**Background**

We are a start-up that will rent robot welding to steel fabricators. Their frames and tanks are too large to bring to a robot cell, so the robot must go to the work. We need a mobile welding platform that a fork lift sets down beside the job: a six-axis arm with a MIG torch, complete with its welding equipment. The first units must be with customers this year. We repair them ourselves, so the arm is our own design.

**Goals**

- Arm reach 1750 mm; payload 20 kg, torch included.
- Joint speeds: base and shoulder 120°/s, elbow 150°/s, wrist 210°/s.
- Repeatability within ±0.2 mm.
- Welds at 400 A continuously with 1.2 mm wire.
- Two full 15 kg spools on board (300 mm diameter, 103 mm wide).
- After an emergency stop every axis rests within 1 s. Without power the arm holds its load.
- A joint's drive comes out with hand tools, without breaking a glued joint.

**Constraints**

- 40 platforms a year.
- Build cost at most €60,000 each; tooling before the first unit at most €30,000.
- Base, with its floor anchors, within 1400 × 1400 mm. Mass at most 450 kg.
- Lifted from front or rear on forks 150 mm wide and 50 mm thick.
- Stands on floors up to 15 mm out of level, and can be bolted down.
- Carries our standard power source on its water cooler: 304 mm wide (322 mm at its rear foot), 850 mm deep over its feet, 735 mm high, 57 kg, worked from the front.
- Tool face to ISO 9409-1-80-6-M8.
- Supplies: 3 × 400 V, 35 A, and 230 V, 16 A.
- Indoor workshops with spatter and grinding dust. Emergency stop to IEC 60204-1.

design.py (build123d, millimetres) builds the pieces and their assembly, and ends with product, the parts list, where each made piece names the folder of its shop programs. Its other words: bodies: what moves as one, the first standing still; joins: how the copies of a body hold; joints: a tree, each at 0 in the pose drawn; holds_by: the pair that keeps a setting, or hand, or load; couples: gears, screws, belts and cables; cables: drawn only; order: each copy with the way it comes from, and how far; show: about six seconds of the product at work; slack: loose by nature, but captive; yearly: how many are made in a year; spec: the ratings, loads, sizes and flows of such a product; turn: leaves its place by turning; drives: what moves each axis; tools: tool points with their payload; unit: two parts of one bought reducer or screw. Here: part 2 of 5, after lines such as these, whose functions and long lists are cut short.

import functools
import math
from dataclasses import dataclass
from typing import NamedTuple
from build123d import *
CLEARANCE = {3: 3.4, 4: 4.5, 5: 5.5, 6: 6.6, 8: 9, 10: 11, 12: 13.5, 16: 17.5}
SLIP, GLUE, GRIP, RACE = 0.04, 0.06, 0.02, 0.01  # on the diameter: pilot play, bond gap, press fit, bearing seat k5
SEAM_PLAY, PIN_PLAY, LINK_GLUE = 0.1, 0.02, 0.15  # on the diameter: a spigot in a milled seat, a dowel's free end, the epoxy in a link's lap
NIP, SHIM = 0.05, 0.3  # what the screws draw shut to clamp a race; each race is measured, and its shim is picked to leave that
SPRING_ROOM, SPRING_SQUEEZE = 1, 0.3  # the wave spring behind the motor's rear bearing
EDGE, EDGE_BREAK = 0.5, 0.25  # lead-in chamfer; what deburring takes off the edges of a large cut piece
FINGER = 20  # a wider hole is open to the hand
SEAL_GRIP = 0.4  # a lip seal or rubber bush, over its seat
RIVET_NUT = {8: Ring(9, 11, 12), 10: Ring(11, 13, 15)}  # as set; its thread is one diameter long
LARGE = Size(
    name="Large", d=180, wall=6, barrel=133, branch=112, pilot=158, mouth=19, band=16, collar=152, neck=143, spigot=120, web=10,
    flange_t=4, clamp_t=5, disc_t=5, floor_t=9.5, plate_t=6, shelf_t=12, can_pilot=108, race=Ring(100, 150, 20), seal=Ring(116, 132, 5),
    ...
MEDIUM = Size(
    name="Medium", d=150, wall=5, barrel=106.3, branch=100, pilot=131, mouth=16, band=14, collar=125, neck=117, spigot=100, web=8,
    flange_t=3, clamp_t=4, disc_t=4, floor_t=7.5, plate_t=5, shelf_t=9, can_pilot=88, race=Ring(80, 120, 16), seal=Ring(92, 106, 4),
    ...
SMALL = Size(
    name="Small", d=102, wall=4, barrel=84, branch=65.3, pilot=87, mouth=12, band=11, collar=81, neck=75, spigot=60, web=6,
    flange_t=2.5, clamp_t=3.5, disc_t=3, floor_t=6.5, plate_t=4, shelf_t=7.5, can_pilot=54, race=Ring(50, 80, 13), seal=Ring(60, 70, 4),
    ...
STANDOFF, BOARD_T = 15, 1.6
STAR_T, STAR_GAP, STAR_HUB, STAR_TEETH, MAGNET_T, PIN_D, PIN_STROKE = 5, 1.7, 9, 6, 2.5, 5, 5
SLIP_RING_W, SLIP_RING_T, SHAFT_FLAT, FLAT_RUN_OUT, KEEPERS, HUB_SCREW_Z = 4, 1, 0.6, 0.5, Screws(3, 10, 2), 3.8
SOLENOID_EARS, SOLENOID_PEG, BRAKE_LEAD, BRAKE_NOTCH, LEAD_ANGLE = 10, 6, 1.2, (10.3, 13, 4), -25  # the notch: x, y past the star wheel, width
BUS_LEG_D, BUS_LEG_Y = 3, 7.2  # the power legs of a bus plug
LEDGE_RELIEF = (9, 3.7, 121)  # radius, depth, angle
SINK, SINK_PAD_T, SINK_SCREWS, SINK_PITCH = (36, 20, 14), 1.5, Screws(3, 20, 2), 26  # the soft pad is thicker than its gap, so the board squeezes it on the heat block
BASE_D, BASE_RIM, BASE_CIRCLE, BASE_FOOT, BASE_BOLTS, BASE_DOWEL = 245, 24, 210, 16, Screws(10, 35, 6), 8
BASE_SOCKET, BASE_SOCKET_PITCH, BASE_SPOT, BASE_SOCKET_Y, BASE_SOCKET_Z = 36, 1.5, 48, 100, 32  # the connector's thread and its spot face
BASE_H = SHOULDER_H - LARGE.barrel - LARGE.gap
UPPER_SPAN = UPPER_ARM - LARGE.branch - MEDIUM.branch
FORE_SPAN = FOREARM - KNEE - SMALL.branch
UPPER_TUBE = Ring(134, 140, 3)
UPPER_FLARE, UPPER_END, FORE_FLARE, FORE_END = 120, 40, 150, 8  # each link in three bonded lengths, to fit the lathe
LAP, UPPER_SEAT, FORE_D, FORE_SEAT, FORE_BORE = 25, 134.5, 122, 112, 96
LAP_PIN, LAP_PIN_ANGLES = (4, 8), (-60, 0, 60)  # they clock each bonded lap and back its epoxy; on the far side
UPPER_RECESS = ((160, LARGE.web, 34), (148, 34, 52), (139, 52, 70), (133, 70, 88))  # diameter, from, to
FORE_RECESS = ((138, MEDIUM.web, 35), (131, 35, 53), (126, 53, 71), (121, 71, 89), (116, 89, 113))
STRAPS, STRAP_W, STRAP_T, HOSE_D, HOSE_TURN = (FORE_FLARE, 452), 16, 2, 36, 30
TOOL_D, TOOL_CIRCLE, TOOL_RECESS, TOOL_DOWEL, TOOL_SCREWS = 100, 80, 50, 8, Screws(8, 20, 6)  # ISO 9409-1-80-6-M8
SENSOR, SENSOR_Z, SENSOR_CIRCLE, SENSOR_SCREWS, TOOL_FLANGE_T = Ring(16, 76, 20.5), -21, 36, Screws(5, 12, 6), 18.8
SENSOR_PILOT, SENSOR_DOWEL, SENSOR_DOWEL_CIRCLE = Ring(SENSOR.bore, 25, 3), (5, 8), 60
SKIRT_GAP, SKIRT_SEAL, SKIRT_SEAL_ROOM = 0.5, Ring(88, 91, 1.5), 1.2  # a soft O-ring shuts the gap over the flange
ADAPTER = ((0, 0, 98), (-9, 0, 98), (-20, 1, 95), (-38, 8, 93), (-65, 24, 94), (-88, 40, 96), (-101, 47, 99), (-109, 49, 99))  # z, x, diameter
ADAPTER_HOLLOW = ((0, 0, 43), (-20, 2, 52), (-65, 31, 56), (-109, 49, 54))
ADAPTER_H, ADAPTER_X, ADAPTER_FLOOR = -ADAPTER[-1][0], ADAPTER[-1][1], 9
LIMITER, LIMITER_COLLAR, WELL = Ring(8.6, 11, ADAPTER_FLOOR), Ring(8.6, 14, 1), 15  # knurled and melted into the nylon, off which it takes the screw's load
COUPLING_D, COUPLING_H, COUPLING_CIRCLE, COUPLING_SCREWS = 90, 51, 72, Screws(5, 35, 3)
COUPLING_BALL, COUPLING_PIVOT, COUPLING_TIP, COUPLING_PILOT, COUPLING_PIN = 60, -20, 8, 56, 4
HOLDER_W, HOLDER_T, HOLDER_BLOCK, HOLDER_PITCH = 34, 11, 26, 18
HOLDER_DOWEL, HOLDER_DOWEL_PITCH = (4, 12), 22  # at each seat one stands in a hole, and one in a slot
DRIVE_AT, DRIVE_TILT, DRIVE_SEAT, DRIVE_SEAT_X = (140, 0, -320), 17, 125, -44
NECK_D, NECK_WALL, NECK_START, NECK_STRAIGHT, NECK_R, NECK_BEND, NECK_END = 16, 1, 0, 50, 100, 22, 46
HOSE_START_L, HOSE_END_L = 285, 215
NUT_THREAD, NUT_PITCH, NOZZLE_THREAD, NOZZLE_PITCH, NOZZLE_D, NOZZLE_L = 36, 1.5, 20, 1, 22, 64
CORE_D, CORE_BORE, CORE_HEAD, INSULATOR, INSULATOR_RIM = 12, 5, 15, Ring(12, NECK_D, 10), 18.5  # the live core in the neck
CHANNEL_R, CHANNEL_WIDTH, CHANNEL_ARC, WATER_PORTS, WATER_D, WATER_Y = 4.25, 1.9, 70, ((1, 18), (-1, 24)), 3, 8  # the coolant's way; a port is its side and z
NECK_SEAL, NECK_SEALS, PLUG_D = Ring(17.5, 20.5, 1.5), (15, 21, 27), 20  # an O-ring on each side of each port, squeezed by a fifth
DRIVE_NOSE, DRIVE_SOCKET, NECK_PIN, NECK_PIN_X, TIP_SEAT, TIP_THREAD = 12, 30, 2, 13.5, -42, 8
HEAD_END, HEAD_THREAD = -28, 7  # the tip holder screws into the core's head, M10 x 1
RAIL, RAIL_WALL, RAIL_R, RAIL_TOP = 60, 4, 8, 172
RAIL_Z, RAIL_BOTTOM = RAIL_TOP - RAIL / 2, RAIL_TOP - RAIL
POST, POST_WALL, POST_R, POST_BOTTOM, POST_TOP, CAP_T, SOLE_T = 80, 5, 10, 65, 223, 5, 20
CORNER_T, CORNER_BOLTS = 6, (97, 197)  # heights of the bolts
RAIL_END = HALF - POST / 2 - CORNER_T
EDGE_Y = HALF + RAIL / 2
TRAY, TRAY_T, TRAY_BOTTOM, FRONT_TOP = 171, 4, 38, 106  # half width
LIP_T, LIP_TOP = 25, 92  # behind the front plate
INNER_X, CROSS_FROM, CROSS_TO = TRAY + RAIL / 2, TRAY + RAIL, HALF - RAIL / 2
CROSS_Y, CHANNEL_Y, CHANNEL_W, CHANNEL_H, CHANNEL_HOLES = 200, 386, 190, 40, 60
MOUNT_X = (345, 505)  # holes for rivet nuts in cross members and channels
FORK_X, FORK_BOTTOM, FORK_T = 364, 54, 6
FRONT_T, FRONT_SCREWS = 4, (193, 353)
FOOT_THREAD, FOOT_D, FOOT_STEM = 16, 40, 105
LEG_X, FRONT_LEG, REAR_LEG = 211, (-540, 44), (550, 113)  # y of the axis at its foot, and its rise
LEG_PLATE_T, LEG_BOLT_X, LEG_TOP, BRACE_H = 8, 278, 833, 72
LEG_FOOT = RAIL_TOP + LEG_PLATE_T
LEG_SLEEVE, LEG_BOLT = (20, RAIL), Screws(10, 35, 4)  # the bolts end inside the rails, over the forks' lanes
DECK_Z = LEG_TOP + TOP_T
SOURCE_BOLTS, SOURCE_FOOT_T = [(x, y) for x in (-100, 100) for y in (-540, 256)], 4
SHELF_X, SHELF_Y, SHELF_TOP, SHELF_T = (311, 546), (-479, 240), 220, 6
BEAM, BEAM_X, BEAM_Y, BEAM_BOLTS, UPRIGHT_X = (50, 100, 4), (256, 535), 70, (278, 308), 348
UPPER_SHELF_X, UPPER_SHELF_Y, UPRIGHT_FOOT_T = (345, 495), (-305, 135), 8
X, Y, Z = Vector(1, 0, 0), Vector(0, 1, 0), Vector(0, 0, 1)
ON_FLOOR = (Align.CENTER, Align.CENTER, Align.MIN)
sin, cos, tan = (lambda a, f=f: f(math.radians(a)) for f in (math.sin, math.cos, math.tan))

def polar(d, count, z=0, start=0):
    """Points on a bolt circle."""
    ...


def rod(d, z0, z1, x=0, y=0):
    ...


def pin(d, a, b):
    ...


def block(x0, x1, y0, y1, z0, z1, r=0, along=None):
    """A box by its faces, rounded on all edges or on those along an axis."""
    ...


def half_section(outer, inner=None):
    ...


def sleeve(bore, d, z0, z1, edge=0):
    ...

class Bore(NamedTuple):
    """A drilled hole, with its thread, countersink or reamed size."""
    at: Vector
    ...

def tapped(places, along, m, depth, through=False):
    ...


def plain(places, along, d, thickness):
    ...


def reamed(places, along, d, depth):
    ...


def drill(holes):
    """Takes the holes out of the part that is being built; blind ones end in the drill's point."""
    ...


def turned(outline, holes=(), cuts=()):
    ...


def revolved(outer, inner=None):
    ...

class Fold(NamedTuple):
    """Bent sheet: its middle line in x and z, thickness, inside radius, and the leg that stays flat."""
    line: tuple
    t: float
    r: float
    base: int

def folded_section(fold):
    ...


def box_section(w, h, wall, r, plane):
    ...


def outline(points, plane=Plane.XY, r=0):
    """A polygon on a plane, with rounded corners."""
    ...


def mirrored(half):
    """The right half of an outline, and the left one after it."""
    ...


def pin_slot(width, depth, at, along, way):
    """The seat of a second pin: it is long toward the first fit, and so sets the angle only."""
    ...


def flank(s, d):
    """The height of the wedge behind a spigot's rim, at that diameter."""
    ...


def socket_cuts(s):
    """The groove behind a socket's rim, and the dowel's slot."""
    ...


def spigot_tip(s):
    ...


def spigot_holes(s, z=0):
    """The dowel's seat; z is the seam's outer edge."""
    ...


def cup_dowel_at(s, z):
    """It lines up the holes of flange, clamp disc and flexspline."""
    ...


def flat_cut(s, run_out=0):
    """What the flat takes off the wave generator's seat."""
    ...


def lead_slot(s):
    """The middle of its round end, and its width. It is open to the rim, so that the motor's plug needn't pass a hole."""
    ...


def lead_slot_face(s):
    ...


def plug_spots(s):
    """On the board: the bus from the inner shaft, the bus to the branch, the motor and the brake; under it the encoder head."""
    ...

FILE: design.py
def make_driver_board(s):
    """With a notch for the motor's leads and one for the brake's: it lifts off once their plugs are out."""
    x, y, width = BRAKE_NOTCH
    with BuildPart() as board:
        with BuildSketch():
            Circle(s.rear_d / 2 + 0.5)
            Circle(s.hub_d / 2 + 1, mode=Mode.SUBTRACT)
            add(lead_slot_face(s), mode=Mode.SUBTRACT)
            SlotCenterPoint((x, s.star / 2 + y + 20), (x, s.star / 2 + y), width, mode=Mode.SUBTRACT)
            with PolarLocations(s.post_circle / 2, 4, 45):
                Circle(1.6, mode=Mode.SUBTRACT)
            with Locations(*plug_spots(s)[:2]), GridLocations(0, 2 * BUS_LEG_Y, 1, 2):
                Circle(BUS_LEG_D / 2, mode=Mode.SUBTRACT)
            if s is SMALL:  # its rim passes 4 from the cored ledge under the slanted lid
                r, depth, angle = LEDGE_RELIEF
                with Locations(*(polar(s.rear_d + 1 + 2 * (r - depth), 1, start=side * angle)[0] for side in (-1, 1))):
                    Circle(r, mode=Mode.SUBTRACT)
        extrude(amount=BOARD_T)
    return board.part


# ================================================================ the joint module: pieces that are bought
def make_race(s, outer):
    """One ring of the crossed roller bearing; the rollers are drawn as part of the inner one"""
    mid, z, w = (s.race.bore + s.race.d) / 2, s.race_z + s.race.width / 2, s.race.width / 5
    play = 0.1 if outer else -0.1
    track = [(mid + play, s.race_z), (mid + play, z - w), (mid + play + 2 * w, z), (mid + play, z + w), (mid + play, s.race_end)]
    face = [(s.race.d if outer else s.race.bore, end, 0.6) for end in (s.race_z, s.race_end)]
    return turned((face, track) if outer else (track, face))


def make_lip_seal(s):
    z0, z1, case, lip = s.nose, s.nose + s.seal.width, s.seal.d + SEAL_GRIP, s.seal.bore - SEAL_GRIP
    return turned(([(case, z0), (case, z1, EDGE)], [(s.seal.bore + 1, z0), (lip, z0 + 1.5), (lip, z0 + 2), (s.seal.bore + 5, z1)]))


def make_shaft_seal(size):
    """Its open side, at z = 0, faces the grease."""
    bore, d, width = size
    case, lip, hollow = d + SEAL_GRIP / 2, bore - SEAL_GRIP / 2, (bore + d) / 2 + 0.2
    return turned(([(case, 0), (case, width, 0.3)], [(hollow, 0), (lip, 1), (lip, 1.5), (hollow, width)]))


def make_race_shim(s, outer):
    """From a set in steps of 0.02."""
    return turned(sleeve(s.seal.d - 3, s.race.d - 0.4, s.race_z - SHIM, s.race_z) if outer else sleeve(s.race.bore + 0.1, s.seal.bore, s.race_end, s.race_end + SHIM))


def make_circlip(s):
    bore, d, width = s.circlip
    with BuildPart() as clip:
        with BuildSketch(Plane.XY.offset(s.shaft_start - width)):
            Circle(d / 2)
            with Locations((d / 2, -3), (d / 2, 3)):
                Circle(2.2)
                Circle(1, mode=Mode.SUBTRACT)
            Circle(bore / 2, mode=Mode.SUBTRACT)
            with Locations((d / 2, 0)):
                Rectangle(d / 2, 2, mode=Mode.SUBTRACT)
        extrude(amount=width)
    return clip.part


def make_wave_spring(s):
    """Three waves; z = 0 on the bearing that it presses. It is drawn pressed down from its free height, a little into the bearing and the rear plate"""
    swing, middle = (SPRING_ROOM + SPRING_SQUEEZE - s.spring.t) / 2, (SPRING_ROOM - s.spring.t) / 2
    rims = [Edge.make_spline([p + Z * swing * cos(90 * k) for k, p in enumerate(polar(d, 12, middle))], periodic=True) for d in (s.bearing.d - 5, s.bearing.d - 0.6)]
    with BuildPart() as spring:
        add(Solid.extrude(Face.make_surface_from_curves(*rims), Z * s.spring.t))
    return spring.part


def make_circular_spline(s):
    """Its teeth, and those of the flexspline, are left out"""
    z = s.web_z - s.spline.width
    return turned(([(s.spline.d, z, EDGE), (s.spline.d, s.web_z, 0.6)], [(s.spline.bore, z), (s.spline.bore, s.web_z - 1), (s.spline.bore + 2, s.web_z)]),
                  plain(polar(s.spline_circle, s.spline_screws.count, z), Z, CLEARANCE[s.spline_screws.m], s.spline.width))


def make_flexspline(s):
    back, wall = s.cup_z + s.boss.width, (s.cup.d - s.cup.bore) / 2
    outer = [(s.boss.d, s.cup_z, EDGE), (s.boss.d, back - wall), (s.cup.d, back - wall), (s.cup.d, s.web_z - 0.5)]
    inner = [(s.boss.bore, s.cup_z, 0.3), (s.boss.bore, back), (s.cup.bore, back), (s.cup.bore, s.web_z - 0.5)]
    return turned((outer, inner), plain(polar(s.cup_circle, s.cup_screws.count, s.cup_z), Z, s.cup_screws.m, s.boss.width)
                  + plain(cup_dowel_at(s, s.cup_z), Z, s.cup_dowel[0] + SLIP, 4))


def make_wave_generator(s):
    """The oval cam in its thin ball bearing, ordered with a flat in its bore and a hub that is ground for the seal. It is drawn round"""
    z0, z1, cam, hub = s.shaft_start, s.cam_end, s.cup.bore - 0.2, s.rotor_seal.bore
    with BuildPart() as generator:
        revolve(half_section([(cam, z0, 0.3), (cam, z1, 0.3), (hub, z1), (hub, s.bearing_z, 0.3)], [(s.journal, z0, 0.3), (s.journal, s.bearing_z, 0.3)]), Axis.Z)
        add(flat_cut(s) & rod(s.journal + 1, z0, z1))
        add(rod(0.93 * s.cup.bore, z0, z0 + 1.5) - rod(0.78 * s.cup.bore, z0, z0 + 1.5), mode=Mode.SUBTRACT)
        add([rod(0.09 * s.cup.bore, z0, z1, p.X, p.Y) for p in polar(0.6 * s.cup.bore, 4)], mode=Mode.SUBTRACT)
    return generator.part


def make_stator(s):
    """The stack, with the ends of its twelve coils."""
    mid, deep = (s.stator.d + s.stator.bore) / 4 - 0.5, (s.stator.d - s.stator.bore) / 2 - 5
    with BuildPart() as stator:
        revolve(half_section(*sleeve(s.stator.bore, s.stator.d, s.stator_z, s.stator_z + s.stator.width, EDGE)), Axis.Z)
        with BuildSketch(Plane.XY.offset(s.stator_z - s.head)):
            with PolarLocations(mid, 12):
                Rectangle(deep, 0.4 * mid)
        extrude(amount=s.stator.width + 2 * s.head)
    return stator.part


def make_rotor(s):
    """A steel ring with ten pairs of magnets."""
    return turned(sleeve(s.bearing.bore + 3, s.stator.bore - 1, s.stator_z, s.stator_z + s.stator.width, EDGE))


def ball_ring(size, z, outer):
    """One ring of a sealed ball bearing; the balls are drawn as a ridge on the inner one"""
    bore, d, width = size
    parting, ball, middle = bore + 0.25 * (d - bore) + 0.1 * outer, (d - bore) / 5, z + width / 2
    track = [(parting, z), (parting, middle - ball), (parting + 2 * ball, middle), (parting, middle + ball), (parting, z + width)]
    face = [(d if outer else bore, end, 0.2) for end in (z, z + width)]
    return turned((face, track) if outer else (track, face))


def make_bearing_ring(s, outer):
    return ball_ring(s.bearing, 0, outer)


def make_guide_ring(s, outer):
    """The bearing in the rear end of the rotor shaft, which keeps the inner shaft and its magnet ring on the axis."""
    return ball_ring(s.guide, s.shaft_end - s.guide.width, outer)


def make_motor_encoder(s):
    """A magnet ring on a steel carrier, by which it is pressed on and pulled off."""
    return turned(sleeve(s.journal - GRIP, s.star, s.star_z + STAR_T, s.star_z + STAR_T + MAGNET_T, 0.3))


def make_output_encoder(s):
    """A magnet ring on a steel hub, which stops on the inner shaft's end and is held by a set screw."""
    z, top, bore = s.board_z - 1.2 - MAGNET_T, s.tube_end + 1.5, s.guide.bore + RACE
    outer = [(s.star, z, 0.3), (s.star, z + MAGNET_T, 0.3), (s.hub_d, z + MAGNET_T), (s.hub_d, top, 0.3)]
    with BuildPart() as ring:
        revolve(half_section(outer, [(bore, z, 0.3), (bore, s.tube_end), (s.tube.bore, s.tube_end), (s.tube.bore, top, 1)]), Axis.Z)
        add(pin(3, (0, 0, s.board_z + HUB_SCREW_Z), (s.hub_d, 0, s.board_z + HUB_SCREW_Z)), mode=Mode.SUBTRACT)
    return ring.part


def make_slip_ring(s):
    """A tolerance ring: it holds the load, and slips only if a fault drops the pin at speed or the joint is forced round. Its sprung waves are drawn as a sleeve"""
    return turned(sleeve(s.journal - SLIP, s.journal + 2 * SLIP_RING_T + SLIP, s.star_z + STAR_T - SLIP_RING_W, s.star_z + STAR_T))


def make_cable_bush(s):
    """Keeps the cable off the edge of the output flange's bore."""
    bore = s.tube.bore
    return turned(([(bore + 4, s.floor_z - 1.5, 0.4), (bore + 4, s.floor_z), (bore + SEAL_GRIP, s.floor_z), (bore + SEAL_GRIP, s.floor_z + 6, 0.3)], [(bore - 2, s.floor_z - 1.5, 1), (bore - 2, s.floor_z + 6, 0.3)]))


def make_lead_guard(s):
    """Lines the rear plate's slot, where the motor's leads pass."""
    start, width = lead_slot(s)
    with BuildPart() as guard:
        with BuildSketch(Plane.XY.offset(s.case_end - 2)):
            add(lead_slot_face(s))
            SlotCenterPoint(start * 2, start * 3, width - 2, mode=Mode.SUBTRACT)
            Circle(s.stator.d / 2 - 0.5, mode=Mode.INTERSECT)
        extrude(amount=s.plate_t + 2)
    return guard.part


def make_encoder_head():
    """Hangs under the board and reads both magnet rings from the side."""
    with BuildPart() as head:
        add(block(-3, 3, -6, 6, STAR_GAP + STAR_T - STANDOFF, 0))
    return head.part


PIN_Z = STAR_GAP + STAR_T / 2 - 0.5  # the brake pin's height over the rear plate


def make_solenoid():
    """y = 0 at the rim of the star wheel. Its steel nose guides the pin, and the peg under it passes the load into the rear plate."""
    with BuildPart() as solenoid:
        add(block(-6, 6, 0.8, 18, 0, 10, 1, Axis.Y))
        add([block(-SOLENOID_EARS - 3, SOLENOID_EARS + 3, 2, 8, 0, 1.5), Pos(0, 5) * revolved([(SOLENOID_PEG, -4, EDGE), (SOLENOID_PEG, 0)])])
        add([rod(CLEARANCE[3], 0, 1.5, x, 5) for x in (-SOLENOID_EARS, SOLENOID_EARS)], mode=Mode.SUBTRACT)
        add([pin(PIN_D + SLIP, (0, 0, PIN_Z), (0, 12, PIN_Z)), pin(PIN_D + 1.1, (0, 12 - PIN_STROKE, PIN_Z), (0, 17, PIN_Z))], mode=Mode.SUBTRACT)
    return solenoid.part


def make_brake_pin():
    """Pulled back, as it stands while the joint has power; without power the unit's spring pushes it between the star wheel's teeth."""
    with BuildPart() as plunger:
        add([pin(PIN_D, (0, 0.8, PIN_Z), (0, 12, PIN_Z)), pin(PIN_D + 1, (0, 12, PIN_Z), (0, 17, PIN_Z))])
    return plunger.part


def make_heat_pad():
    with BuildPart() as pad:
        Box(*SINK[:2], SINK_PAD_T, align=ON_FLOOR)
    return pad.part


def make_plug(size):
    """A keyed plug in its socket, with its latch."""
    w, d, h = size
    with BuildPart() as plug:
        Box(w, d, 0.6 * h, align=ON_FLOOR)
        Box(w - 1.2, d - 1.2, h, align=ON_FLOOR)
        add(block(-1.5, 1.5, d / 2 - 1, d / 2, 0, 0.85 * h))
    return plug.part


# ================================================================ base, links and tool flange
def base_flange_outline():
    s, top, face = LARGE, BASE_H - LARGE.band, BASE_H + LARGE.mate
    return ([(BASE_D, 0, EDGE), (BASE_D, BASE_RIM), (s.d, top), (s.collar, top), (s.collar, face)],
            [(186, 0, 1), (186, BASE_FOOT), (s.neck, top - s.web), (s.spigot, top - s.web), (s.spigot, face, EDGE)])


BASE_TOP = Plane((0, 0, BASE_H))
BASE_POCKET, BASE_DOWEL_DEPTH, BASE_SLOT = 20, 11, 2
BASE_DOWELS = polar(BASE_CIRCLE, 2, start=30)
BASE_INLET = Bore(Vector(0, BASE_SOCKET_Y, BASE_SOCKET_Z), -Y, BASE_SOCKET - BASE_SOCKET_PITCH, 34, BASE_SOCKET, 14)


def base_flange_holes():
    return reamed(BASE_DOWELS[:1], Z, BASE_DOWEL + PIN_PLAY, BASE_DOWEL_DEPTH + 1)


def make_base_flange():
    """A cone with six scallops for its bolts: M10 on a 210 circle. One dowel stands in a hole, and the other in a slot that points at it. It is"""
    at, way, core, depth, thread_d, thread_l = BASE_INLET[:6]
    with BuildPart() as base:
        revolve(half_section(*base_flange_outline()), Axis.Z)
        add([BASE_TOP * cut for cut in socket_cuts(LARGE)], mode=Mode.SUBTRACT)
        with Locations(Plane.XY.offset(BASE_H)), PolarLocations(BASE_CIRCLE / 2, BASE_BOLTS.count):
            CounterBoreHole(CLEARANCE[BASE_BOLTS.m] / 2, BASE_POCKET / 2, BASE_H - BASE_FOOT)
        with BuildSketch():
            SlotCenterPoint(BASE_DOWELS[1], BASE_DOWELS[1] * (1 + BASE_SLOT / BASE_CIRCLE), BASE_DOWEL + SLIP)
        extrude(amount=BASE_DOWEL_DEPTH, mode=Mode.SUBTRACT)
        add([pin(d, at, at + way * length) for d, length in ((BASE_SPOT, -BASE_D / 2), (thread_d, thread_l), (core, depth))], mode=Mode.SUBTRACT)
        drill(base_flange_holes())
    return base.part


BASE_PLUG_L = 96


def make_base_connector():
    """Size M40."""
    outer = [(BASE_SOCKET, -10, 0.8), (BASE_SOCKET, 0), (44, 0), (44, 6, 0.6), (40, 6), (40, 26), (50, 26, 1.5), (50, 54, 1.5), (42, 54), (42, 80, 2), (28, 80), (24, BASE_PLUG_L)]
    return turned((outer, [(28, -10), (28, 0), (0, 0), (0, BASE_PLUG_L)]))


def flare(big, small, length):
    """The radius of a hollow arc that runs out along the smaller diameter."""
    return round((length**2 + (big - small) ** 2 / 4) / (big - small))


def spigot_rows(s):
    """z = 0 at the outer edge of its seam."""
    return [(s.spigot - SEAM_PLAY, spigot_tip(s), EDGE), (s.spigot - SEAM_PLAY, s.mate), (s.collar, s.mate), (s.collar, 0), (s.d, 0, 0.3)]


def spigot_groove(s):
    """Leaves the rim, with the wedge for the clamp."""
    return revolved([(s.collar + 2, flank(s, s.collar + 2)), (s.collar + 2, 0)], [(s.neck, flank(s, s.neck)), (s.neck, 0)])


def lap_ways(side):
    return [polar(2, 1, start=side + angle)[0] for angle in LAP_PIN_ANGLES]


def lap_holes(d, z, side, wall, fit):
    """The pins' holes in a lap, from the diameter d; side is the direction of the middle one."""
    return [h for way in lap_ways(side) for h in reamed([way * d / 2 + Z * z], -way, LAP_PIN[0] + fit, wall + 1.5)]


UPPER_FLARE_HOLES = spigot_holes(LARGE) + lap_holes(UPPER_SEAT, UPPER_FLARE + LAP / 2, 180, 3.5, -GRIP)
UPPER_END_HOLES = spigot_holes(MEDIUM) + lap_holes(UPPER_SEAT, UPPER_END + LAP / 2, 180, 3.5, -GRIP)
FORE_FLARE_HOLES = spigot_holes(MEDIUM) + lap_holes(FORE_SEAT, FORE_FLARE + LAP / 2, 0, 3, -GRIP)
FORE_END_HOLES = spigot_holes(SMALL) + lap_holes(FORE_BORE, FORE_END + LAP / 2, 0, 3, -GRIP)


def upper_flare_outline():
    s, lap = LARGE, UPPER_SEAT - LINK_GLUE
    outer = [*spigot_rows(s), (s.d, 3), (s.seat, 8), (s.seat, 28), (UPPER_TUBE.d, UPPER_FLARE, 0, flare(s.seat, UPPER_TUBE.d, UPPER_FLARE - 29) + 8),
             (lap, UPPER_FLARE), (lap, UPPER_FLARE + LAP, 1)]
    return outer, [(s.bore, spigot_tip(s), 0.3), (s.bore, s.web), (lap - 7, s.web), (lap - 7, UPPER_FLARE + LAP, EDGE)]


def make_upper_flare():
    return turned(upper_flare_outline(), UPPER_FLARE_HOLES, [spigot_groove(LARGE), *(rod(*step) for step in UPPER_RECESS)])


UPPER_TUBE_L = UPPER_SPAN - UPPER_FLARE - UPPER_END
UPPER_TUBE_HOLES = [h for z in (LAP / 2, UPPER_TUBE_L - LAP / 2) for h in lap_holes(UPPER_TUBE.d, z, 180, 3, PIN_PLAY)]


def upper_tube_outline():
    end, seat = UPPER_TUBE_L, LAP + 2
    return ([(UPPER_TUBE.d, 0), (UPPER_TUBE.d, end)],
            [(UPPER_SEAT, 0, EDGE), (UPPER_SEAT, seat), (UPPER_TUBE.bore, seat + 1), (UPPER_TUBE.bore, end - seat - 1), (UPPER_SEAT, end - seat), (UPPER_SEAT, end, EDGE)])


def make_upper_tube():
    return turned(upper_tube_outline(), UPPER_TUBE_HOLES)


def upper_end_outline():
    s, lap = MEDIUM, UPPER_SEAT - LINK_GLUE
    outer = [*spigot_rows(s), (s.d, 2), (s.seat - 1, 5), (UPPER_TUBE.d, UPPER_END), (lap, UPPER_END), (lap, UPPER_END + LAP, 1)]
    return outer, [(s.bore, spigot_tip(s), 0.3), (s.bore, s.web), (lap - 7, s.web, 3), (lap - 7, UPPER_END + LAP, EDGE)]


def make_upper_end():
    return turned(upper_end_outline(), UPPER_END_HOLES, [spigot_groove(MEDIUM)])


def fore_flare_outline():
    s, lap = MEDIUM, FORE_SEAT - LINK_GLUE
    outer = [*spigot_rows(s), (s.d, 3), (s.seat, 8), (s.seat, 30), (FORE_D, FORE_FLARE, 0, flare(s.seat, FORE_D, FORE_FLARE - 30) + 150),
             (lap, FORE_FLARE), (lap, FORE_FLARE + LAP, 1)]
    return outer, [(s.bore, spigot_tip(s), 0.3), (s.bore, 23), (lap - 6, 23), (lap - 6, FORE_FLARE + LAP, EDGE)]


def make_fore_flare():
    return turned(fore_flare_outline(), FORE_FLARE_HOLES, [spigot_groove(MEDIUM), *(rod(*step) for step in FORE_RECESS)])


FORE_TUBE_L = FORE_SPAN - FORE_FLARE - FORE_END
FORE_TUBE_HOLES = lap_holes(FORE_D, LAP / 2, 0, 5, PIN_PLAY) + lap_holes(SMALL.d + 1, FORE_TUBE_L - LAP / 2, 0, 3.5, PIN_PLAY)


def fore_tube_outline():
    return ([(FORE_D, 0), (FORE_D, 10), (SMALL.d, FORE_TUBE_L)],
            [(FORE_SEAT, 0, EDGE), (FORE_SEAT, 70), (FORE_SEAT - 4, 148), (FORE_BORE - 1, 155), (FORE_BORE - 1, FORE_TUBE_L - LAP - 2), (FORE_BORE, FORE_TUBE_L - LAP - 1), (FORE_BORE, FORE_TUBE_L, EDGE)])


def make_fore_tube():
    return turned(fore_tube_outline(), FORE_TUBE_HOLES)


def fore_end_outline():
    s, lap = SMALL, FORE_BORE - LINK_GLUE
    outer = [*spigot_rows(s), (s.d, FORE_END), (lap, FORE_END), (lap, FORE_END + LAP, 1)]
    return outer, [(s.bore, spigot_tip(s), 0.3), (s.bore, s.web - 1), (lap - 6, s.web - 1, 3), (lap - 6, FORE_END + LAP, EDGE)]


def make_fore_end():
    return turned(fore_end_outline(), FORE_END_HOLES, [spigot_groove(SMALL)])


def forearm_radius(along):
    return (FORE_D - (FORE_D - SMALL.d) * max(along - FORE_FLARE - 10, 0) / (FORE_TUBE_L - 10)) / 2


def hose_offset(along):
    return forearm_radius(along) + STRAP_T + HOSE_D / 2 + 1


def make_strap(along):
    """A webbing strap round the forearm, with a loop for the hose pack."""
    r0, r1, eye = forearm_radius(along), forearm_radius(along + STRAP_W), hose_offset(along)
    with BuildPart() as strap:
        with BuildSketch():
            Circle(r0 + STRAP_T)
            with Locations((eye, 0)):
                Circle(HOSE_D / 2 + 1 + STRAP_T)
                Circle(HOSE_D / 2 + 1, mode=Mode.SUBTRACT)
        extrude(amount=STRAP_W)
        revolve(half_section([(2 * r0, 0), (2 * forearm_radius(along + 10), 10), (2 * r1, STRAP_W)]), Axis.Z, mode=Mode.SUBTRACT)
    return strap.part


SENSOR_END = SENSOR_Z - SENSOR.width
TOOL_SOCKET_Z = SENSOR_Z - SENSOR.width / 2


def tool_bracket_outline():
    s, end, rebate, skirt = SMALL, SENSOR_END + SKIRT_GAP, SENSOR_END + SKIRT_SEAL_ROOM, SKIRT_SEAL.bore - 1
    return ([(TOOL_D, end, EDGE), (TOOL_D, -s.band - 4), (s.d, -s.band - 2), (s.d, -s.band), (s.collar, -s.band), (s.collar, s.mate)],
            [(SKIRT_SEAL.d + 0.4, end), (SKIRT_SEAL.d + 0.4, rebate), (skirt, rebate), (skirt, SENSOR_Z - 3), (SENSOR.d + SLIP, SENSOR_Z - 2), (SENSOR.d + SLIP, SENSOR_Z), (SENSOR.bore, SENSOR_Z),
             (SENSOR.bore, SENSOR_Z + 5), (SENSOR_CIRCLE + 12, SENSOR_Z + 5), (SENSOR_CIRCLE + 12, SENSOR_Z + 8), (s.spigot, SENSOR_Z + 8), (s.spigot, s.mate, EDGE)])


def sensor_dowels(z):
    """One dowel at each face clocks the sensor, and leaves the centring to the pilot."""
    return polar(SENSOR_DOWEL_CIRCLE, 1, z)


def tool_bracket_holes():
    return (plain(polar(SENSOR_CIRCLE, SENSOR_SCREWS.count, SENSOR_Z + 5), -Z, CLEARANCE[SENSOR_SCREWS.m], 5)
            + reamed(sensor_dowels(SENSOR_Z), Z, SENSOR_DOWEL[0] - GRIP, 5.5) + tapped([(0, TOOL_D / 2, TOOL_SOCKET_Z)], -Y, 8, 6.5, through=True))


def make_tool_bracket():
    return turned(tool_bracket_outline(), tool_bracket_holes(), socket_cuts(SMALL))


def sensor_threads():
    return [(p, way) for z, way, start in ((SENSOR_Z, -Z, 0), (SENSOR_END, Z, 30)) for p in polar(SENSOR_CIRCLE, SENSOR_SCREWS.count, z, start)]


def make_force_sensor():
    """Six-axis force and torque sensor, with the tool's input and output board. Each face has a pilot, and a radial slot for a dowel."""
    z, pilot = SENSOR_END, SENSOR_END + SENSOR_PILOT.width + 0.5
    outer = [(SENSOR.d, z, 0.6), (SENSOR.d, z + 7), (SENSOR.d - 10, z + 7), (SENSOR.d - 10, SENSOR_Z - 7), (SENSOR.d, SENSOR_Z - 7), (SENSOR.d, SENSOR_Z, 0.6)]
    inner = [(SENSOR_PILOT.d, z, 0.3), (SENSOR_PILOT.d, pilot), (0, pilot), (0, SENSOR_Z)]
    slots = [pin_slot(SENSOR_DOWEL[0] + PIN_PLAY, 4, p, X, way) for at, way in ((SENSOR_Z, -Z), (z, Z)) for p in sensor_dowels(at)]
    return turned((outer, inner), [Bore(p, way, SENSOR_SCREWS.m, 9) for p, way in sensor_threads()], slots)


def make_tool_socket():
    return turned(([(8, -6, 0.6), (8, 0), (11, 0), (11, 4), (9, 4), (9, 16, 1)],))


def tool_flange_outline():
    """z = 0 at the face that the tool bolts to."""
    back, floor, pilot, top = TOOL_FLANGE_T, TOOL_FLANGE_T - 5, SENSOR_PILOT.d - SLIP, TOOL_FLANGE_T + SENSOR_PILOT.width
    return [(TOOL_D, 0, 1), (TOOL_D, back, EDGE), (pilot, back), (pilot, top, EDGE)], [(TOOL_RECESS, 0, EDGE), (TOOL_RECESS, floor), (SENSOR_PILOT.bore, floor), (SENSOR_PILOT.bore, top)]


TOOL_DOWEL_AT, TOOL_THREADS = polar(TOOL_CIRCLE, 1), polar(TOOL_CIRCLE, TOOL_SCREWS.count, start=30)


def tool_flange_holes():
    return (tapped(TOOL_THREADS, Z, TOOL_SCREWS.m, 12) + reamed(TOOL_DOWEL_AT, Z, TOOL_DOWEL - GRIP, 9) + reamed(sensor_dowels(TOOL_FLANGE_T), -Z, SENSOR_DOWEL[0] - GRIP, 5.5)
            + plain(polar(SENSOR_CIRCLE, SENSOR_SCREWS.count, TOOL_FLANGE_T - 5, 30), Z, CLEARANCE[SENSOR_SCREWS.m], 5))


def make_tool_flange():
    return turned(tool_flange_outline(), tool_flange_holes())


# ================================================================ the torch
COUPLING_AT = Pos(ADAPTER_X, 0, -ADAPTER_H)
COUPLING_HOLES = polar(COUPLING_CIRCLE, COUPLING_SCREWS.count, start=60)
BUTTON_AT = Plane((-8, -26, -66), z_dir=(-0.8, -0.5, -0.33))
BUTTON_BACK = BUTTON_AT.from_local_coords((0, 0, -15))
HOSE_INLET = Pos(0, 0, 186) * Rot(0, -4, 0)
DRIVE = Pos(*DRIVE_AT) * Rot(0, DRIVE_TILT, 0)  # z = 0 where the neck leaves the drive
NECK_TIP = Pos(-NECK_R, 0, -NECK_STRAIGHT) * Rot(0, NECK_BEND, 0) * Pos(NECK_R, 0, -NECK_END)


ADAPTER_SCREWS = [p for p in TOOL_THREADS if abs(p.X) > 1]  # four of the flange's six

def make_adapter():
    """Offsets and insulates the torch; two screws lie in open flutes, and two at the bottom of a slot that opens into its hollow.
    The coupling's pilot centres it, and its pin stands in a radial slot."""
    x, y = ADAPTER_SCREWS[0].X, ADAPTER_SCREWS[0].Y
    with BuildPart() as adapter:
        for z, middle, d in ADAPTER:
            with BuildSketch(Plane((middle, 0, z))):
                Circle(d / 2)
        loft()
        for z, middle, d in ADAPTER_HOLLOW:
            with BuildSketch(Plane((middle, 0, z))):
                Circle(d / 2)
        loft(mode=Mode.SUBTRACT)
        revolve(half_section(*sleeve(TOOL_RECESS - 5.4, TOOL_RECESS - 0.4, -1, 3, 0.4)), Axis.Z)
        with BuildSketch(Plane.XY.offset(-ADAPTER_FLOOR)):
            with Locations((x, 0)):
                SlotCenterToCenter(2 * y, WELL, rotation=90)
            with Locations((-x - 15, -y), (-x - 15, y)):
                SlotCenterToCenter(30, WELL)
        extrude(amount=-ADAPTER_H, mode=Mode.SUBTRACT)
        add(block(x - 1.5 * WELL, x, -y, y, -ADAPTER_H / 2, -ADAPTER_FLOOR), mode=Mode.SUBTRACT)
        add([rod(LIMITER.d - 2 * GRIP, -ADAPTER_FLOOR, 0, p.X, p.Y) for p in ADAPTER_SCREWS], mode=Mode.SUBTRACT)
        add([rod(TOOL_DOWEL + 0.2, -ADAPTER_FLOOR, 0, p.X, p.Y) for p in TOOL_DOWEL_AT], mode=Mode.SUBTRACT)
        add([COUPLING_AT * rod(6, 0, 12, p.X, p.Y) for p in COUPLING_HOLES], mode=Mode.SUBTRACT)
        add([COUPLING_AT * rod(COUPLING_PILOT + 0.2, 0, 4), COUPLING_AT * pin_slot(COUPLING_PIN + 0.2, 6, X * COUPLING_CIRCLE / 2, X, Z)], mode=Mode.SUBTRACT)
        add([BUTTON_AT * rod(22, 0, 30), BUTTON_AT * rod(16.3, -24, 0), pin(7, BUTTON_BACK, BUTTON_BACK + Y * 80)], mode=Mode.SUBTRACT)
    return adapter.part


def make_limiter():
    under, end = -LIMITER.width, -LIMITER.width - LIMITER_COLLAR.width
    return turned(([(LIMITER_COLLAR.d, end), (LIMITER_COLLAR.d, under), (LIMITER.d, under), (LIMITER.d, 0, 0.3)], [(LIMITER.bore, end), (LIMITER.bore, 0)]))


def make_teach_button():
    return turned(([(16, -15), (16, 0), (19, 0), (19, 2.5, 0.8), (13, 2.5), (13, 4, 0.6)],))


HOLDER_SCREWS = [Vector(x * HOLDER_PITCH / 2, 0, -COUPLING_H) for x in (-1, 1)]
DRIVE_SCREWS = [Vector(DRIVE_SEAT_X + x * HOLDER_PITCH / 2, 0, DRIVE_SEAT) for x in (-1, 1)]
HOLDER_DOWELS = [Vector(0, y * HOLDER_DOWEL_PITCH / 2, -COUPLING_H) for y in (-1, 1)]
DRIVE_DOWELS = [Vector(DRIVE_SEAT_X, y * HOLDER_DOWEL_PITCH / 2, DRIVE_SEAT) for y in (-1, 1)]
DOWEL_SEAT = HOLDER_DOWEL[1] / 2 + 1


def ball_rows(play, *heights):
    """The coupling's ball between two heights over its middle, as rows of an outline."""
    r = COUPLING_BALL / 2 + play
    return [(2 * math.sqrt(r**2 - h**2), COUPLING_PIVOT + h, 0, arc) for h, arc in zip(heights, (0, -r))]


def make_coupling():
    """The fluted ring of the magnetic collision coupling, with a pilot and a pin for the adapter. The floor of its seat stops the cone."""
    floor = 10 * cos(COUPLING_TIP) + math.sqrt((COUPLING_BALL / 2) ** 2 - 10**2) * sin(COUPLING_TIP)
    with BuildPart() as coupling:
        revolve(half_section([(COUPLING_D, -28, 3), (COUPLING_D, 0, 1), (COUPLING_PILOT, 0), (COUPLING_PILOT, 3, EDGE)]), Axis.Z)
        revolve(half_section(ball_rows(SLIP, -9, floor)), Axis.Z, mode=Mode.SUBTRACT)
        add(rod(COUPLING_PIN, 0, 5, COUPLING_CIRCLE / 2))
        add([rod(9, -29, -4, p.X, p.Y) for p in polar(COUPLING_D + 4, 12, start=15)], mode=Mode.SUBTRACT)
        drill(plain(COUPLING_HOLES, -Z, CLEARANCE[COUPLING_SCREWS.m], 28))
    return coupling.part


def make_coupling_cone():
    """Magnets hold it on its marks; in a crash it tips, and opens the unit's switch."""
    with BuildPart() as cone:
        revolve(half_section([(42, -COUPLING_H, 1), *ball_rows(0, -13, 10)]), Axis.Z)
        drill([Bore(p, Z, 6, 12) for p in HOLDER_SCREWS] + plain(HOLDER_DOWELS[:1], Z, HOLDER_DOWEL[0] + PIN_PLAY, DOWEL_SEAT))
        add(pin_slot(HOLDER_DOWEL[0] + PIN_PLAY, DOWEL_SEAT, HOLDER_DOWELS[1], Y, Z), mode=Mode.SUBTRACT)
    return cone.part


def holder_outline():
    """In the tool's x and z: a pad under the coupling, and a block on the drive's shoulder."""
    top = -ADAPTER_H - COUPLING_H
    on_drive = [(DRIVE * Pos(DRIVE_SEAT_X + x, 0, DRIVE_SEAT + z)).position for x, z in ((-19, 0), (19, 0), (19, HOLDER_BLOCK), (-19, HOLDER_BLOCK))]
    return [(ADAPTER_X - 20, top), (ADAPTER_X - 20, top - HOLDER_T), (ADAPTER_X + 24, top - HOLDER_T), *((p.X, p.Z) for p in on_drive), (ADAPTER_X + 52, top - 5), (ADAPTER_X + 26, top)]


def holder_holes():
    return (plain([(COUPLING_AT * Pos(p)).position for p in HOLDER_SCREWS], -Z, CLEARANCE[6], HOLDER_T)
            + plain([(DRIVE * Pos(p + Z * HOLDER_BLOCK)).position for p in DRIVE_SCREWS], -Plane(DRIVE).z_dir, CLEARANCE[6], HOLDER_BLOCK)
            + reamed([(COUPLING_AT * Pos(p)).position for p in HOLDER_DOWELS], -Z, HOLDER_DOWEL[0] - GRIP, DOWEL_SEAT)
            + reamed([(DRIVE * Pos(p)).position for p in DRIVE_DOWELS], Plane(DRIVE).z_dir, HOLDER_DOWEL[0] - GRIP, DOWEL_SEAT))


def make_torch_holder():
    with BuildPart() as holder:
        with BuildSketch(Plane.XZ) as side:
            points = holder_outline()
            Polygon(*points, align=None)
            for k, point in enumerate(points):
                fillet(side.vertices().sort_by_distance((*point, 0))[0], 8 if k in (2, 7) else 2)  # the two hollow corners take the cutter
        extrude(amount=HOLDER_W / 2, both=True)
        drill(holder_holes())
    return holder.part


def drive_body():
    with BuildPart() as body:
        extrude(outline([(-28, 40), (20, 36), (25, 70), (23, 140), (19, 168), (-21, 168), (-21, DRIVE_SEAT), (-66, DRIVE_SEAT), (-66, 54)], Plane.XZ), 30, both=True)
        chamfer(body.edges().filter_by(Axis.Y, reverse=True), 4)
        revolve(half_section([(30, 167), (26, 188)]), Axis.Z)
    return body.part


def water_way(side, z):
    """From a port in the neck's socket, past the motor, to the hose pack."""
    with BuildPart() as way:
        with BuildLine() as path:
            FilletPolyline(*((0, side * y, h) for y, h in ((PLUG_D / 2 - 1, z), (14, z), (14, 44), (26, 54), (26, 148), (WATER_Y, 162), (WATER_Y, 190))), radius=2.5)
        with BuildSketch(Plane(path.line @ 0, z_dir=path.line % 0)):
            Circle(WATER_D / 2)
        sweep(path=path.line)
    return way.part


def make_torch_drive():
    """The push-pull wire drive in the torch: its case, with the neck's threaded nose, the hose pack's inlet and the coolant's two ways."""
    with BuildPart() as drive:
        add(drive_body())
        revolve(half_section([(NUT_THREAD, DRIVE_NOSE, 1), (NUT_THREAD, 25), (46, 25, 1), (48, 44)]), Axis.Z)
        add(block(-58, -22, -31, 31, 62, 116, 3, Axis.Y))
        revolve(half_section([(PLUG_D + 1.2, DRIVE_NOSE), (PLUG_D + 0.05, DRIVE_NOSE + 1), (PLUG_D + 0.05, DRIVE_SOCKET)]), Axis.Z, mode=Mode.SUBTRACT)
        add([block(-56, 14, -22, 22, 60, 110), rod(NECK_PIN + 0.05, DRIVE_NOSE, DRIVE_NOSE + 5, NECK_PIN_X), rod(6, DRIVE_SOCKET, 188), HOSE_INLET * rod(40, 0, 10)], mode=Mode.SUBTRACT)
        add([water_way(*port) for port in WATER_PORTS], mode=Mode.SUBTRACT)
        drill([Bore(p, -Z, 6, 11) for p in DRIVE_SCREWS] + plain(DRIVE_DOWELS[:1], -Z, HOLDER_DOWEL[0] + PIN_PLAY, DOWEL_SEAT))
        add(pin_slot(HOLDER_DOWEL[0] + PIN_PLAY, DOWEL_SEAT, DRIVE_DOWELS[1], Y, -Z), mode=Mode.SUBTRACT)
    return drive.part


def make_torch_clamp():
    """The metal cap round the hose pack's inlet."""
    with BuildPart() as clamp:
        add(block(-23, 26, -32, 32, 153, 172, 4, Axis.Z))
        add(drive_body(), mode=Mode.SUBTRACT)
    return clamp.part


def make_torch_motor():
    """The drive's servo motor and its roll."""
    with BuildPart() as motor:
        add([pin(38, (-34, -4, 85), (-34, 22, 85)), pin(20, (-11, -12, 85), (-11, -3, 85)), pin(6, (-11, -4, 85), (-11, 22, 85)), block(-34, -11, 14, 22, 78, 92)])
    return motor.part


def make_torch_cap():
    with BuildPart() as cap:
        add(block(-74, -66, -24, 24, 58, 120, 6, Axis.X))
        add(block(-96, -70, -19, 19, 72, 112, 7))
    return cap.part


def ribs(d, z0, z1, pitch):
    """The outline of a corrugated hose."""
    count = round((z1 - z0) / pitch)
    return [(d - drop, z0 + (k + f) * (z1 - z0) / count) for k in range(count) for f, drop in ((0, 5), (0.25, 0), (0.6, 0), (0.85, 5))] + [(d - 5, z1)]


def make_hose_end():
    """The hose pack's coupling and corrugated guard at the torch."""
    return turned(([(28, 0), (34, 2), (34, 14), (31, 14), (31, 90), *ribs(HOSE_D + 3, 91, HOSE_END_L, 8)], [(6, 0), (6, HOSE_END_L)]),
                  plain([(0, side * WATER_Y, 0) for side, _ in WATER_PORTS], Z, WATER_D, HOSE_END_L))


def neck_path(start=NECK_START, beyond=0):
    with BuildLine(Plane.XZ) as path:
        straight = Line((0, start), (0, -NECK_STRAIGHT))
        bend = JernArc(straight @ 1, straight % 1, NECK_R, -NECK_BEND)
        Line(bend @ 1, bend @ 1 + (bend % 1) * (NECK_END + beyond))
    return path.line


def neck_tube(bore, d):
    with BuildPart() as tube:
        with BuildSketch(Plane.XY.offset(NECK_START)):
            Circle(d / 2)
            Circle(bore / 2, mode=Mode.SUBTRACT)
        sweep(path=neck_path())
    return tube.part


def make_neck():
    """The outer tube carries no current: the core inside it does."""
    return neck_tube(NECK_D - 2 * NECK_WALL, NECK_D)


def make_neck_sleeve():
    """PTFE, between the core and the outer tube."""
    return neck_tube(CORE_D, NECK_D - 2 * NECK_WALL)


def water_channel(side):
    with BuildSketch(mode=Mode.PRIVATE) as channel:
        with BuildLine() as middle:
            CenterArc((0, 0), CHANNEL_R, 90 * side - CHANNEL_ARC / 2, CHANNEL_ARC)
        SlotArc(middle.edge(), CHANNEL_WIDTH)
    return channel.sketch


SEAT_END, NOZZLE_TOP = -12, -2  # z = 0 at the end of the neck's tube


def make_neck_core():
    """Copper: it carries the current, with the liner and the gas in its bore. The coolant runs out along one side, round its head, and back along the other."""
    top, thread_end = SEAT_END - 2, HEAD_END + HEAD_THREAD
    with BuildPart() as core:
        with BuildSketch(Plane.XY.offset(DRIVE_NOSE)):
            Circle(CORE_D / 2)
            Circle(CORE_BORE / 2, mode=Mode.SUBTRACT)
            add([water_channel(side) for side, _ in WATER_PORTS], mode=Mode.SUBTRACT)
        sweep(path=neck_path(DRIVE_NOSE, -top))
        head = turned(([(CORE_HEAD, HEAD_END, EDGE), (CORE_HEAD, top)], [(10, HEAD_END), (10, thread_end), (CORE_BORE, thread_end), (CORE_BORE, top)]))
        add(NECK_TIP * (head - turned(sleeve(2 * CHANNEL_R - CHANNEL_WIDTH - 0.2, 2 * CHANNEL_R + CHANNEL_WIDTH + 0.2, thread_end + 1.5, top))))
    return core.part


COLLAR_TOP = DRIVE_NOSE - 2  # the ferrule stays off the drive's nose, so that the nut presses the plug on its contact
COLLAR_Z = COLLAR_TOP - 4


def make_ferrule():
    """The union nut draws on its collar, and its pin sets which way the neck points."""
    outer = [(19, -28), (24, -20), (24, COLLAR_Z), (33, COLLAR_Z, 0.3), (33, COLLAR_TOP, 0.3)]
    return turned((outer, [(NECK_D, -28), (NECK_D, COLLAR_TOP)]), plain([(NECK_PIN_X, 0, COLLAR_TOP)], -Z, NECK_PIN, 4))


def make_union_nut():
    floor, top = COLLAR_Z, COLLAR_Z + 16
    with BuildPart() as nut:
        revolve(half_section([(36, floor - 7, 1), (44, floor - 1), (44, top, 1)], [(24.5, floor - 7, 0.3), (24.5, floor), (NUT_THREAD, floor), (NUT_THREAD, top)]), Axis.Z)
        add([rod(4, floor - 7, top - 3, p.X, p.Y) for p in polar(45.5, 16, start=11.25)], mode=Mode.SUBTRACT)
    return nut.part


def make_insulator():
    """PEEK; one at each end of the neck, between the live core and the outer metal. z = 0 under its rim."""
    end = 2 - INSULATOR.width
    return turned(([(INSULATOR.d, end, 0.3), (INSULATOR.d, 0), (INSULATOR_RIM, 0), (INSULATOR_RIM, 2)], [(INSULATOR.bore, end), (INSULATOR.bore, 2)]))


def make_current_plug():
    """Takes the current from the bottom of the drive's socket into the core, and the coolant from the ports in its side; gas and wire pass through its bore."""
    root = PLUG_D + 0.05 - 1.6 * NECK_SEAL.width
    grooves = [row for z in NECK_SEALS for row in ((PLUG_D, z - 1), (root, z - 1), (root, z + 1), (PLUG_D, z + 1))]
    with BuildPart() as plug:
        revolve(half_section([(PLUG_D, DRIVE_NOSE), *grooves, (PLUG_D, DRIVE_SOCKET, EDGE)], [(CORE_BORE, DRIVE_NOSE), (CORE_BORE, DRIVE_SOCKET, EDGE)]), Axis.Z)
        for side, z in WATER_PORTS:
            extrude(Pos(0, 0, DRIVE_NOSE) * water_channel(side), z + 2 - DRIVE_NOSE, mode=Mode.SUBTRACT)
            add(pin(WATER_D, (0, side * CHANNEL_R, z), (0, side * PLUG_D, z)), mode=Mode.SUBTRACT)
    return plug.part


def make_nozzle_seat():
    return turned(([(NOZZLE_THREAD, SEAT_END, 0.6), (NOZZLE_THREAD, NOZZLE_TOP), (NOZZLE_D, NOZZLE_TOP, 0.3), (NOZZLE_D, 12), (19, 18, 0.3)], [(NECK_D, SEAT_END), (NECK_D, 18)]))


def make_tip_holder():
    """A wear part, with two flats for its spanner and four ports for the gas."""
    top, floor = HEAD_END + HEAD_THREAD - 0.5, TIP_SEAT + TIP_THREAD + 1
    with BuildPart() as holder:
        revolve(half_section([(13, TIP_SEAT, EDGE), (13, HEAD_END), (10, HEAD_END), (10, top, 0.6)], [(8, TIP_SEAT), (8, floor), (CORE_BORE + 1, floor), (CORE_BORE + 1, top)]), Axis.Z)
        add([block(x, x + 2, -7, 7, TIP_SEAT, TIP_SEAT + 6) for x in (-7.5, 5.5)], mode=Mode.SUBTRACT)
        drill([h for way in (X, Y, -X, -Y) for h in plain([way * 6.5 + Z * (HEAD_END - 2.5)], -way, 2.5, 3.5)])
    return holder.part


def make_nozzle():
    end, core = NOZZLE_TOP - NOZZLE_L, NOZZLE_THREAD - 1.1
    inner = [(15, end), (15, end + 6), (core, end + 24), (core, SEAT_END - 2), (NOZZLE_THREAD, SEAT_END - 2), (NOZZLE_THREAD, NOZZLE_TOP)]
    rings = [row for z in (end + 27, end + 36, end + 45) for row in ((NOZZLE_D, z), (NOZZLE_D - 0.8, z + 0.5), (NOZZLE_D, z + 1))]
    return turned(([(18, end, 0.3), (NOZZLE_D, end + 24), *rings, (NOZZLE_D, NOZZLE_TOP)], inner))


def make_contact_tip():
    """M8 x 30."""
    return turned(([(5, TIP_THREAD - 30), (10, -10), (10, 0), (8, 0), (8, TIP_THREAD, 0.6)], [(1.3, TIP_THREAD - 30), (1.3, TIP_THREAD)]))


def make_cable_tie(d):
    """A hook-and-loop tie round a hose's guard, with a loop for the signal cable."""
    with BuildPart() as tie:
        with BuildSketch():
            Circle(d / 2 + 1.5)
            with Locations((-d / 2 - 4.5, 0)):
                Circle(4.5)
                Circle(3, mode=Mode.SUBTRACT)
            Circle(d / 2, mode=Mode.SUBTRACT)
        extrude(amount=12)
    return tie.part


# ================================================================ the pallet base
RAIL_SECTION = (RAIL, RAIL, RAIL_WALL, RAIL_R)
POST_SECTION = (POST, POST, POST_WALL, POST_R)
BEAM_SECTION = (*BEAM, RAIL_R)


class Tube(NamedTuple):
    """A sawn length of box section along x."""
    section: tuple
    start: float
    end: float
    holes: tuple = ()
    mitre: float = 0


def sawn(tube):
    reach = RAIL * abs(tan(tube.mitre))
    with BuildPart() as piece:
        extrude(box_section(*tube.section, Plane.YZ.offset(tube.start - reach)), tube.end - tube.start + 2 * reach)
        for x, keep in ((tube.start, Keep.TOP), (tube.end, Keep.BOTTOM)) if tube.mitre else ():
            split(bisect_by=Plane((x, 0, 0), z_dir=(1, -tan(tube.mitre), 0)), keep=keep)
        if tube.holes:
            drill(tube.holes)
    return piece.part


def leg(foot, holes=0):
    """y points to the leg's outer face."""
    length, rise = (LEG_TOP - LEG_FOOT) / sin(foot[1]), min(foot[1], 180 - foot[1])
    ties = plain([(length - 75 - 47 * k, RAIL / 2, 0) for k in range(holes)], -Y, 18, RAIL_WALL)
    return Tube(RAIL_SECTION, 0, length, ties, rise - 90)


END_RAIL = Tube(RAIL_SECTION, TRAY, RAIL_END, plain([(x, -RAIL / 2, 0) for x in FRONT_SCREWS], Y, RIVET_NUT[8].d, RAIL_WALL) + plain([(LEG_BOLT_X, 0, RAIL / 2)], -Z, LEG_SLEEVE[0], RAIL))
REAR_RAIL = Tube(RAIL_SECTION, -RAIL_END, RAIL_END, plain([(side * LEG_BOLT_X, 0, RAIL / 2) for side in (-1, 1)], -Z, LEG_SLEEVE[0], RAIL))
SIDE_RAIL = Tube(RAIL_SECTION, -RAIL_END, RAIL_END, plain([(0, 0, -RAIL / 2)], Z, 6, RAIL_WALL))  # with a vent
INNER_RAIL = Tube(RAIL_SECTION, RAIL - EDGE_Y, EDGE_Y - RAIL, plain([(0, 0, -RAIL / 2)], Z, 6, RAIL_WALL))
CROSS_MEMBER = Tube(RAIL_SECTION, CROSS_FROM, CROSS_TO, plain([(x, 0, RAIL / 2) for x in MOUNT_X], -Z, RIVET_NUT[8].d, RAIL_WALL))
POST_TUBE = Tube(POST_SECTION, POST_BOTTOM + SOLE_T, POST_TOP - CAP_T,
                 [h for way in (Y, Z) for h in plain([X * z - way * POST / 2 for z in CORNER_BOLTS], way, RIVET_NUT[10].d, POST_WALL)])
FRONT_LEG_TUBE, REAR_LEG_TUBE = leg(FRONT_LEG, 5), leg(REAR_LEG)
BEAM_TUBE = Tube(BEAM_SECTION, *BEAM_X, plain([(x, 0, BEAM[1] / 2) for x in BEAM_BOLTS], -Z, RIVET_NUT[8].d, BEAM[2]))
UPRIGHT_TUBE = Tube((50, 50, 3, 6), SHELF_TOP + UPRIGHT_FOOT_T, DECK_Z - BEAM[1], plain([(SHELF_TOP + 60, 25, 0)], -Y, 6, 3))


def make_end_rail():
    return sawn(END_RAIL)


def make_rear_rail():
    """It crosses the base in one length. It is"""
    return sawn(REAR_RAIL)


LEG_THREAD = tapped([(0, 0, LEG_SLEEVE[1])], -Z, LEG_BOLT.m, LEG_BOLT.length - LEG_PLATE_T + 2)


def make_leg_sleeve():
    """Welded into its rail, flush with both its faces, and tapped for the leg's bolt."""
    return turned(([(LEG_SLEEVE[0], z) for z in (0, LEG_SLEEVE[1])],), LEG_THREAD)


def make_side_rail():
    return sawn(SIDE_RAIL)


def make_inner_rail():
    return sawn(INNER_RAIL)


def make_cross_member():
    return sawn(CROSS_MEMBER)


def make_post():
    return sawn(POST_TUBE)


def make_front_leg():
    return sawn(FRONT_LEG_TUBE)


def make_rear_leg():
    return sawn(REAR_LEG_TUBE)


def make_beam():
    return sawn(BEAM_TUBE)


def make_upright():
    return sawn(UPRIGHT_TUBE)


def plate(points, t, r=0, holes=(), drilled=()):
    """A flat piece on z = 0: its outline, the holes (x, y, d) that are cut with it, and those that are drilled."""
    with BuildPart() as piece:
        extrude(outline(points, r=r), t)
        if holes:
            add([rod(d, 0, t, x, y) for x, y, d in holes], mode=Mode.SUBTRACT)
        if drilled:
            drill(drilled)
    return piece.part


def is_square(edge, faces):
    """Two faces meet at this edge in an outside corner of 90 degrees."""
    normals = [face.normal_at(edge @ 0.5) for face in faces if edge in face.edges()]
    return len(normals) == 2 and abs(normals[0].dot(normals[1])) < 0.1 and not edge.is_interior


def deburred(blank):
    """A cut piece that is too large to tumble: its square edges, but for those of bolt holes, are broken by hand before it is coated."""
    with BuildPart() as piece:
        add(blank)
        in_reach = [edge for edge in piece.edges() if not edge.is_closed or 2 * edge.radius > FINGER]
        chamfer([edge for edge in in_reach if is_square(edge, piece.faces())], EDGE_BREAK)
    return piece.part


def rectangle(x0, x1, y0, y1):
    return [(x0, y0), (x1, y0), (x1, y1), (x0, y1)]


TRAY_FOLD = Fold(mirrored([(TRAY_T / 2 - TRAY, RAIL_TOP - RAIL_R - 4), (TRAY_T / 2 - TRAY, TRAY_BOTTOM + TRAY_T / 2)]), TRAY_T, 5, 1)
TRAY_NUTS = plain([(x, y, TRAY_BOTTOM + TRAY_T) for x, y in SOURCE_BOLTS], -Z, RIVET_NUT[8].d, TRAY_T)


def make_tray():
    """It ends at the rear rail. In front its walls rise to close the two end rails."""
    wall_top = TRAY_FOLD.line[0][1]
    with BuildPart() as tray:
        extrude(Pos(0, -EDGE_Y, 0) * folded_section(TRAY_FOLD), 2 * EDGE_Y - RAIL, dir=Y)
        add([block(x, x + TRAY_T, -EDGE_Y, RAIL - EDGE_Y, wall_top, RAIL_TOP) for x in (-TRAY, TRAY - TRAY_T)])
        drill(TRAY_NUTS)
    return tray.part


def make_tray_lip():
    """A thick yoke, welded all round into the tray's mouth: it carries the bending of the two end rails across, under the cooler's front."""
    inside, floor = TRAY - TRAY_T, TRAY_BOTTOM + TRAY_T
    half = [(inside - TRAY_FOLD.r, floor), (inside, floor + TRAY_FOLD.r), (inside, RAIL_TOP - 4), (inside - 2, RAIL_TOP - 4), (122, LIP_TOP)]
    with BuildPart() as lip:
        with BuildSketch() as yoke:
            Polygon(*mirrored(half), align=None)
            fillet(yoke.vertices().filter_by_position(Axis.Y, LIP_TOP - 1, LIP_TOP + 1), 20)
        extrude(amount=LIP_T)
    return lip.part


def make_front_plate():
    half = [(132, TRAY_BOTTOM), (174, RAIL_BOTTOM), (365, RAIL_BOTTOM), (402, RAIL_TOP), (165, RAIL_TOP), (125, FRONT_TOP)]
    return plate(mirrored(half), FRONT_T, 2, [(side * x, RAIL_Z, CLEARANCE[8]) for side in (-1, 1) for x in FRONT_SCREWS])


CHANNEL_FOLD = Fold(mirrored([(2 - CHANNEL_W / 2, -CHANNEL_H), (2 - CHANNEL_W / 2, -2)]), 4, 5, 1)
CHANNEL_NUTS = plain([(y, x, 0) for x in MOUNT_X for y in (-CHANNEL_HOLES, CHANNEL_HOLES)], -Z, RIVET_NUT[8].d, CHANNEL_FOLD.t)


def make_channel():
    """A wide cross member; it runs along y, from the inner rail to the side rail."""
    with BuildPart() as channel:
        extrude(Pos(0, CROSS_FROM, 0) * folded_section(CHANNEL_FOLD), CROSS_TO - CROSS_FROM, dir=Y)
        add(rod(26, -CHANNEL_FOLD.t, 0, 0, MOUNT_X[1] - 10), mode=Mode.SUBTRACT)
        drill(CHANNEL_NUTS)
    return channel.part


def make_fork_guide():
    return plate(rectangle(-EDGE_Y + RAIL_R, EDGE_Y - RAIL_R, FORK_BOTTOM, RAIL_BOTTOM), FORK_T)


def make_fork_gusset():
    return plate([(FORK_X + FORK_T, FORK_BOTTOM), (RAIL_END - 4, RAIL_BOTTOM - 3), (RAIL_END - 4, RAIL_BOTTOM), (FORK_X + FORK_T, RAIL_BOTTOM)], FORK_T)


CORNER_FOLD = Fold(((-(POST + CORNER_T) / 2, POST / 2 - 2), (-(POST + CORNER_T) / 2, -(POST + CORNER_T) / 2), (POST / 2 - 2, -(POST + CORNER_T) / 2)), CORNER_T, 9, 1)


def make_corner_plate():
    """Takes two rails on its outside and the post on its inside; y is the height."""
    with BuildPart() as corner:
        extrude(Pos(0, POST_BOTTOM + 17, 0) * folded_section(CORNER_FOLD), POST_TOP - POST_BOTTOM - 22, dir=Y)
        add([pin(CLEARANCE[10], Y * z, Y * z - way * POST) for z in CORNER_BOLTS for way in (X, Z)], mode=Mode.SUBTRACT)
    return corner.part


def make_post_cap():
    return plate(rectangle(-POST / 2 + 1, POST / 2 - 1, -POST / 2 + 1, POST / 2 - 1), CAP_T, POST_R - 1)


SOLE_THREAD = tapped([(0, 0, SOLE_T)], -Z, FOOT_THREAD, SOLE_T, through=True)


def make_post_sole():
    return plate(rectangle(-POST / 2 + 1, POST / 2 - 1, -POST / 2 + 1, POST / 2 - 1), SOLE_T, POST_R - 1, drilled=SOLE_THREAD)
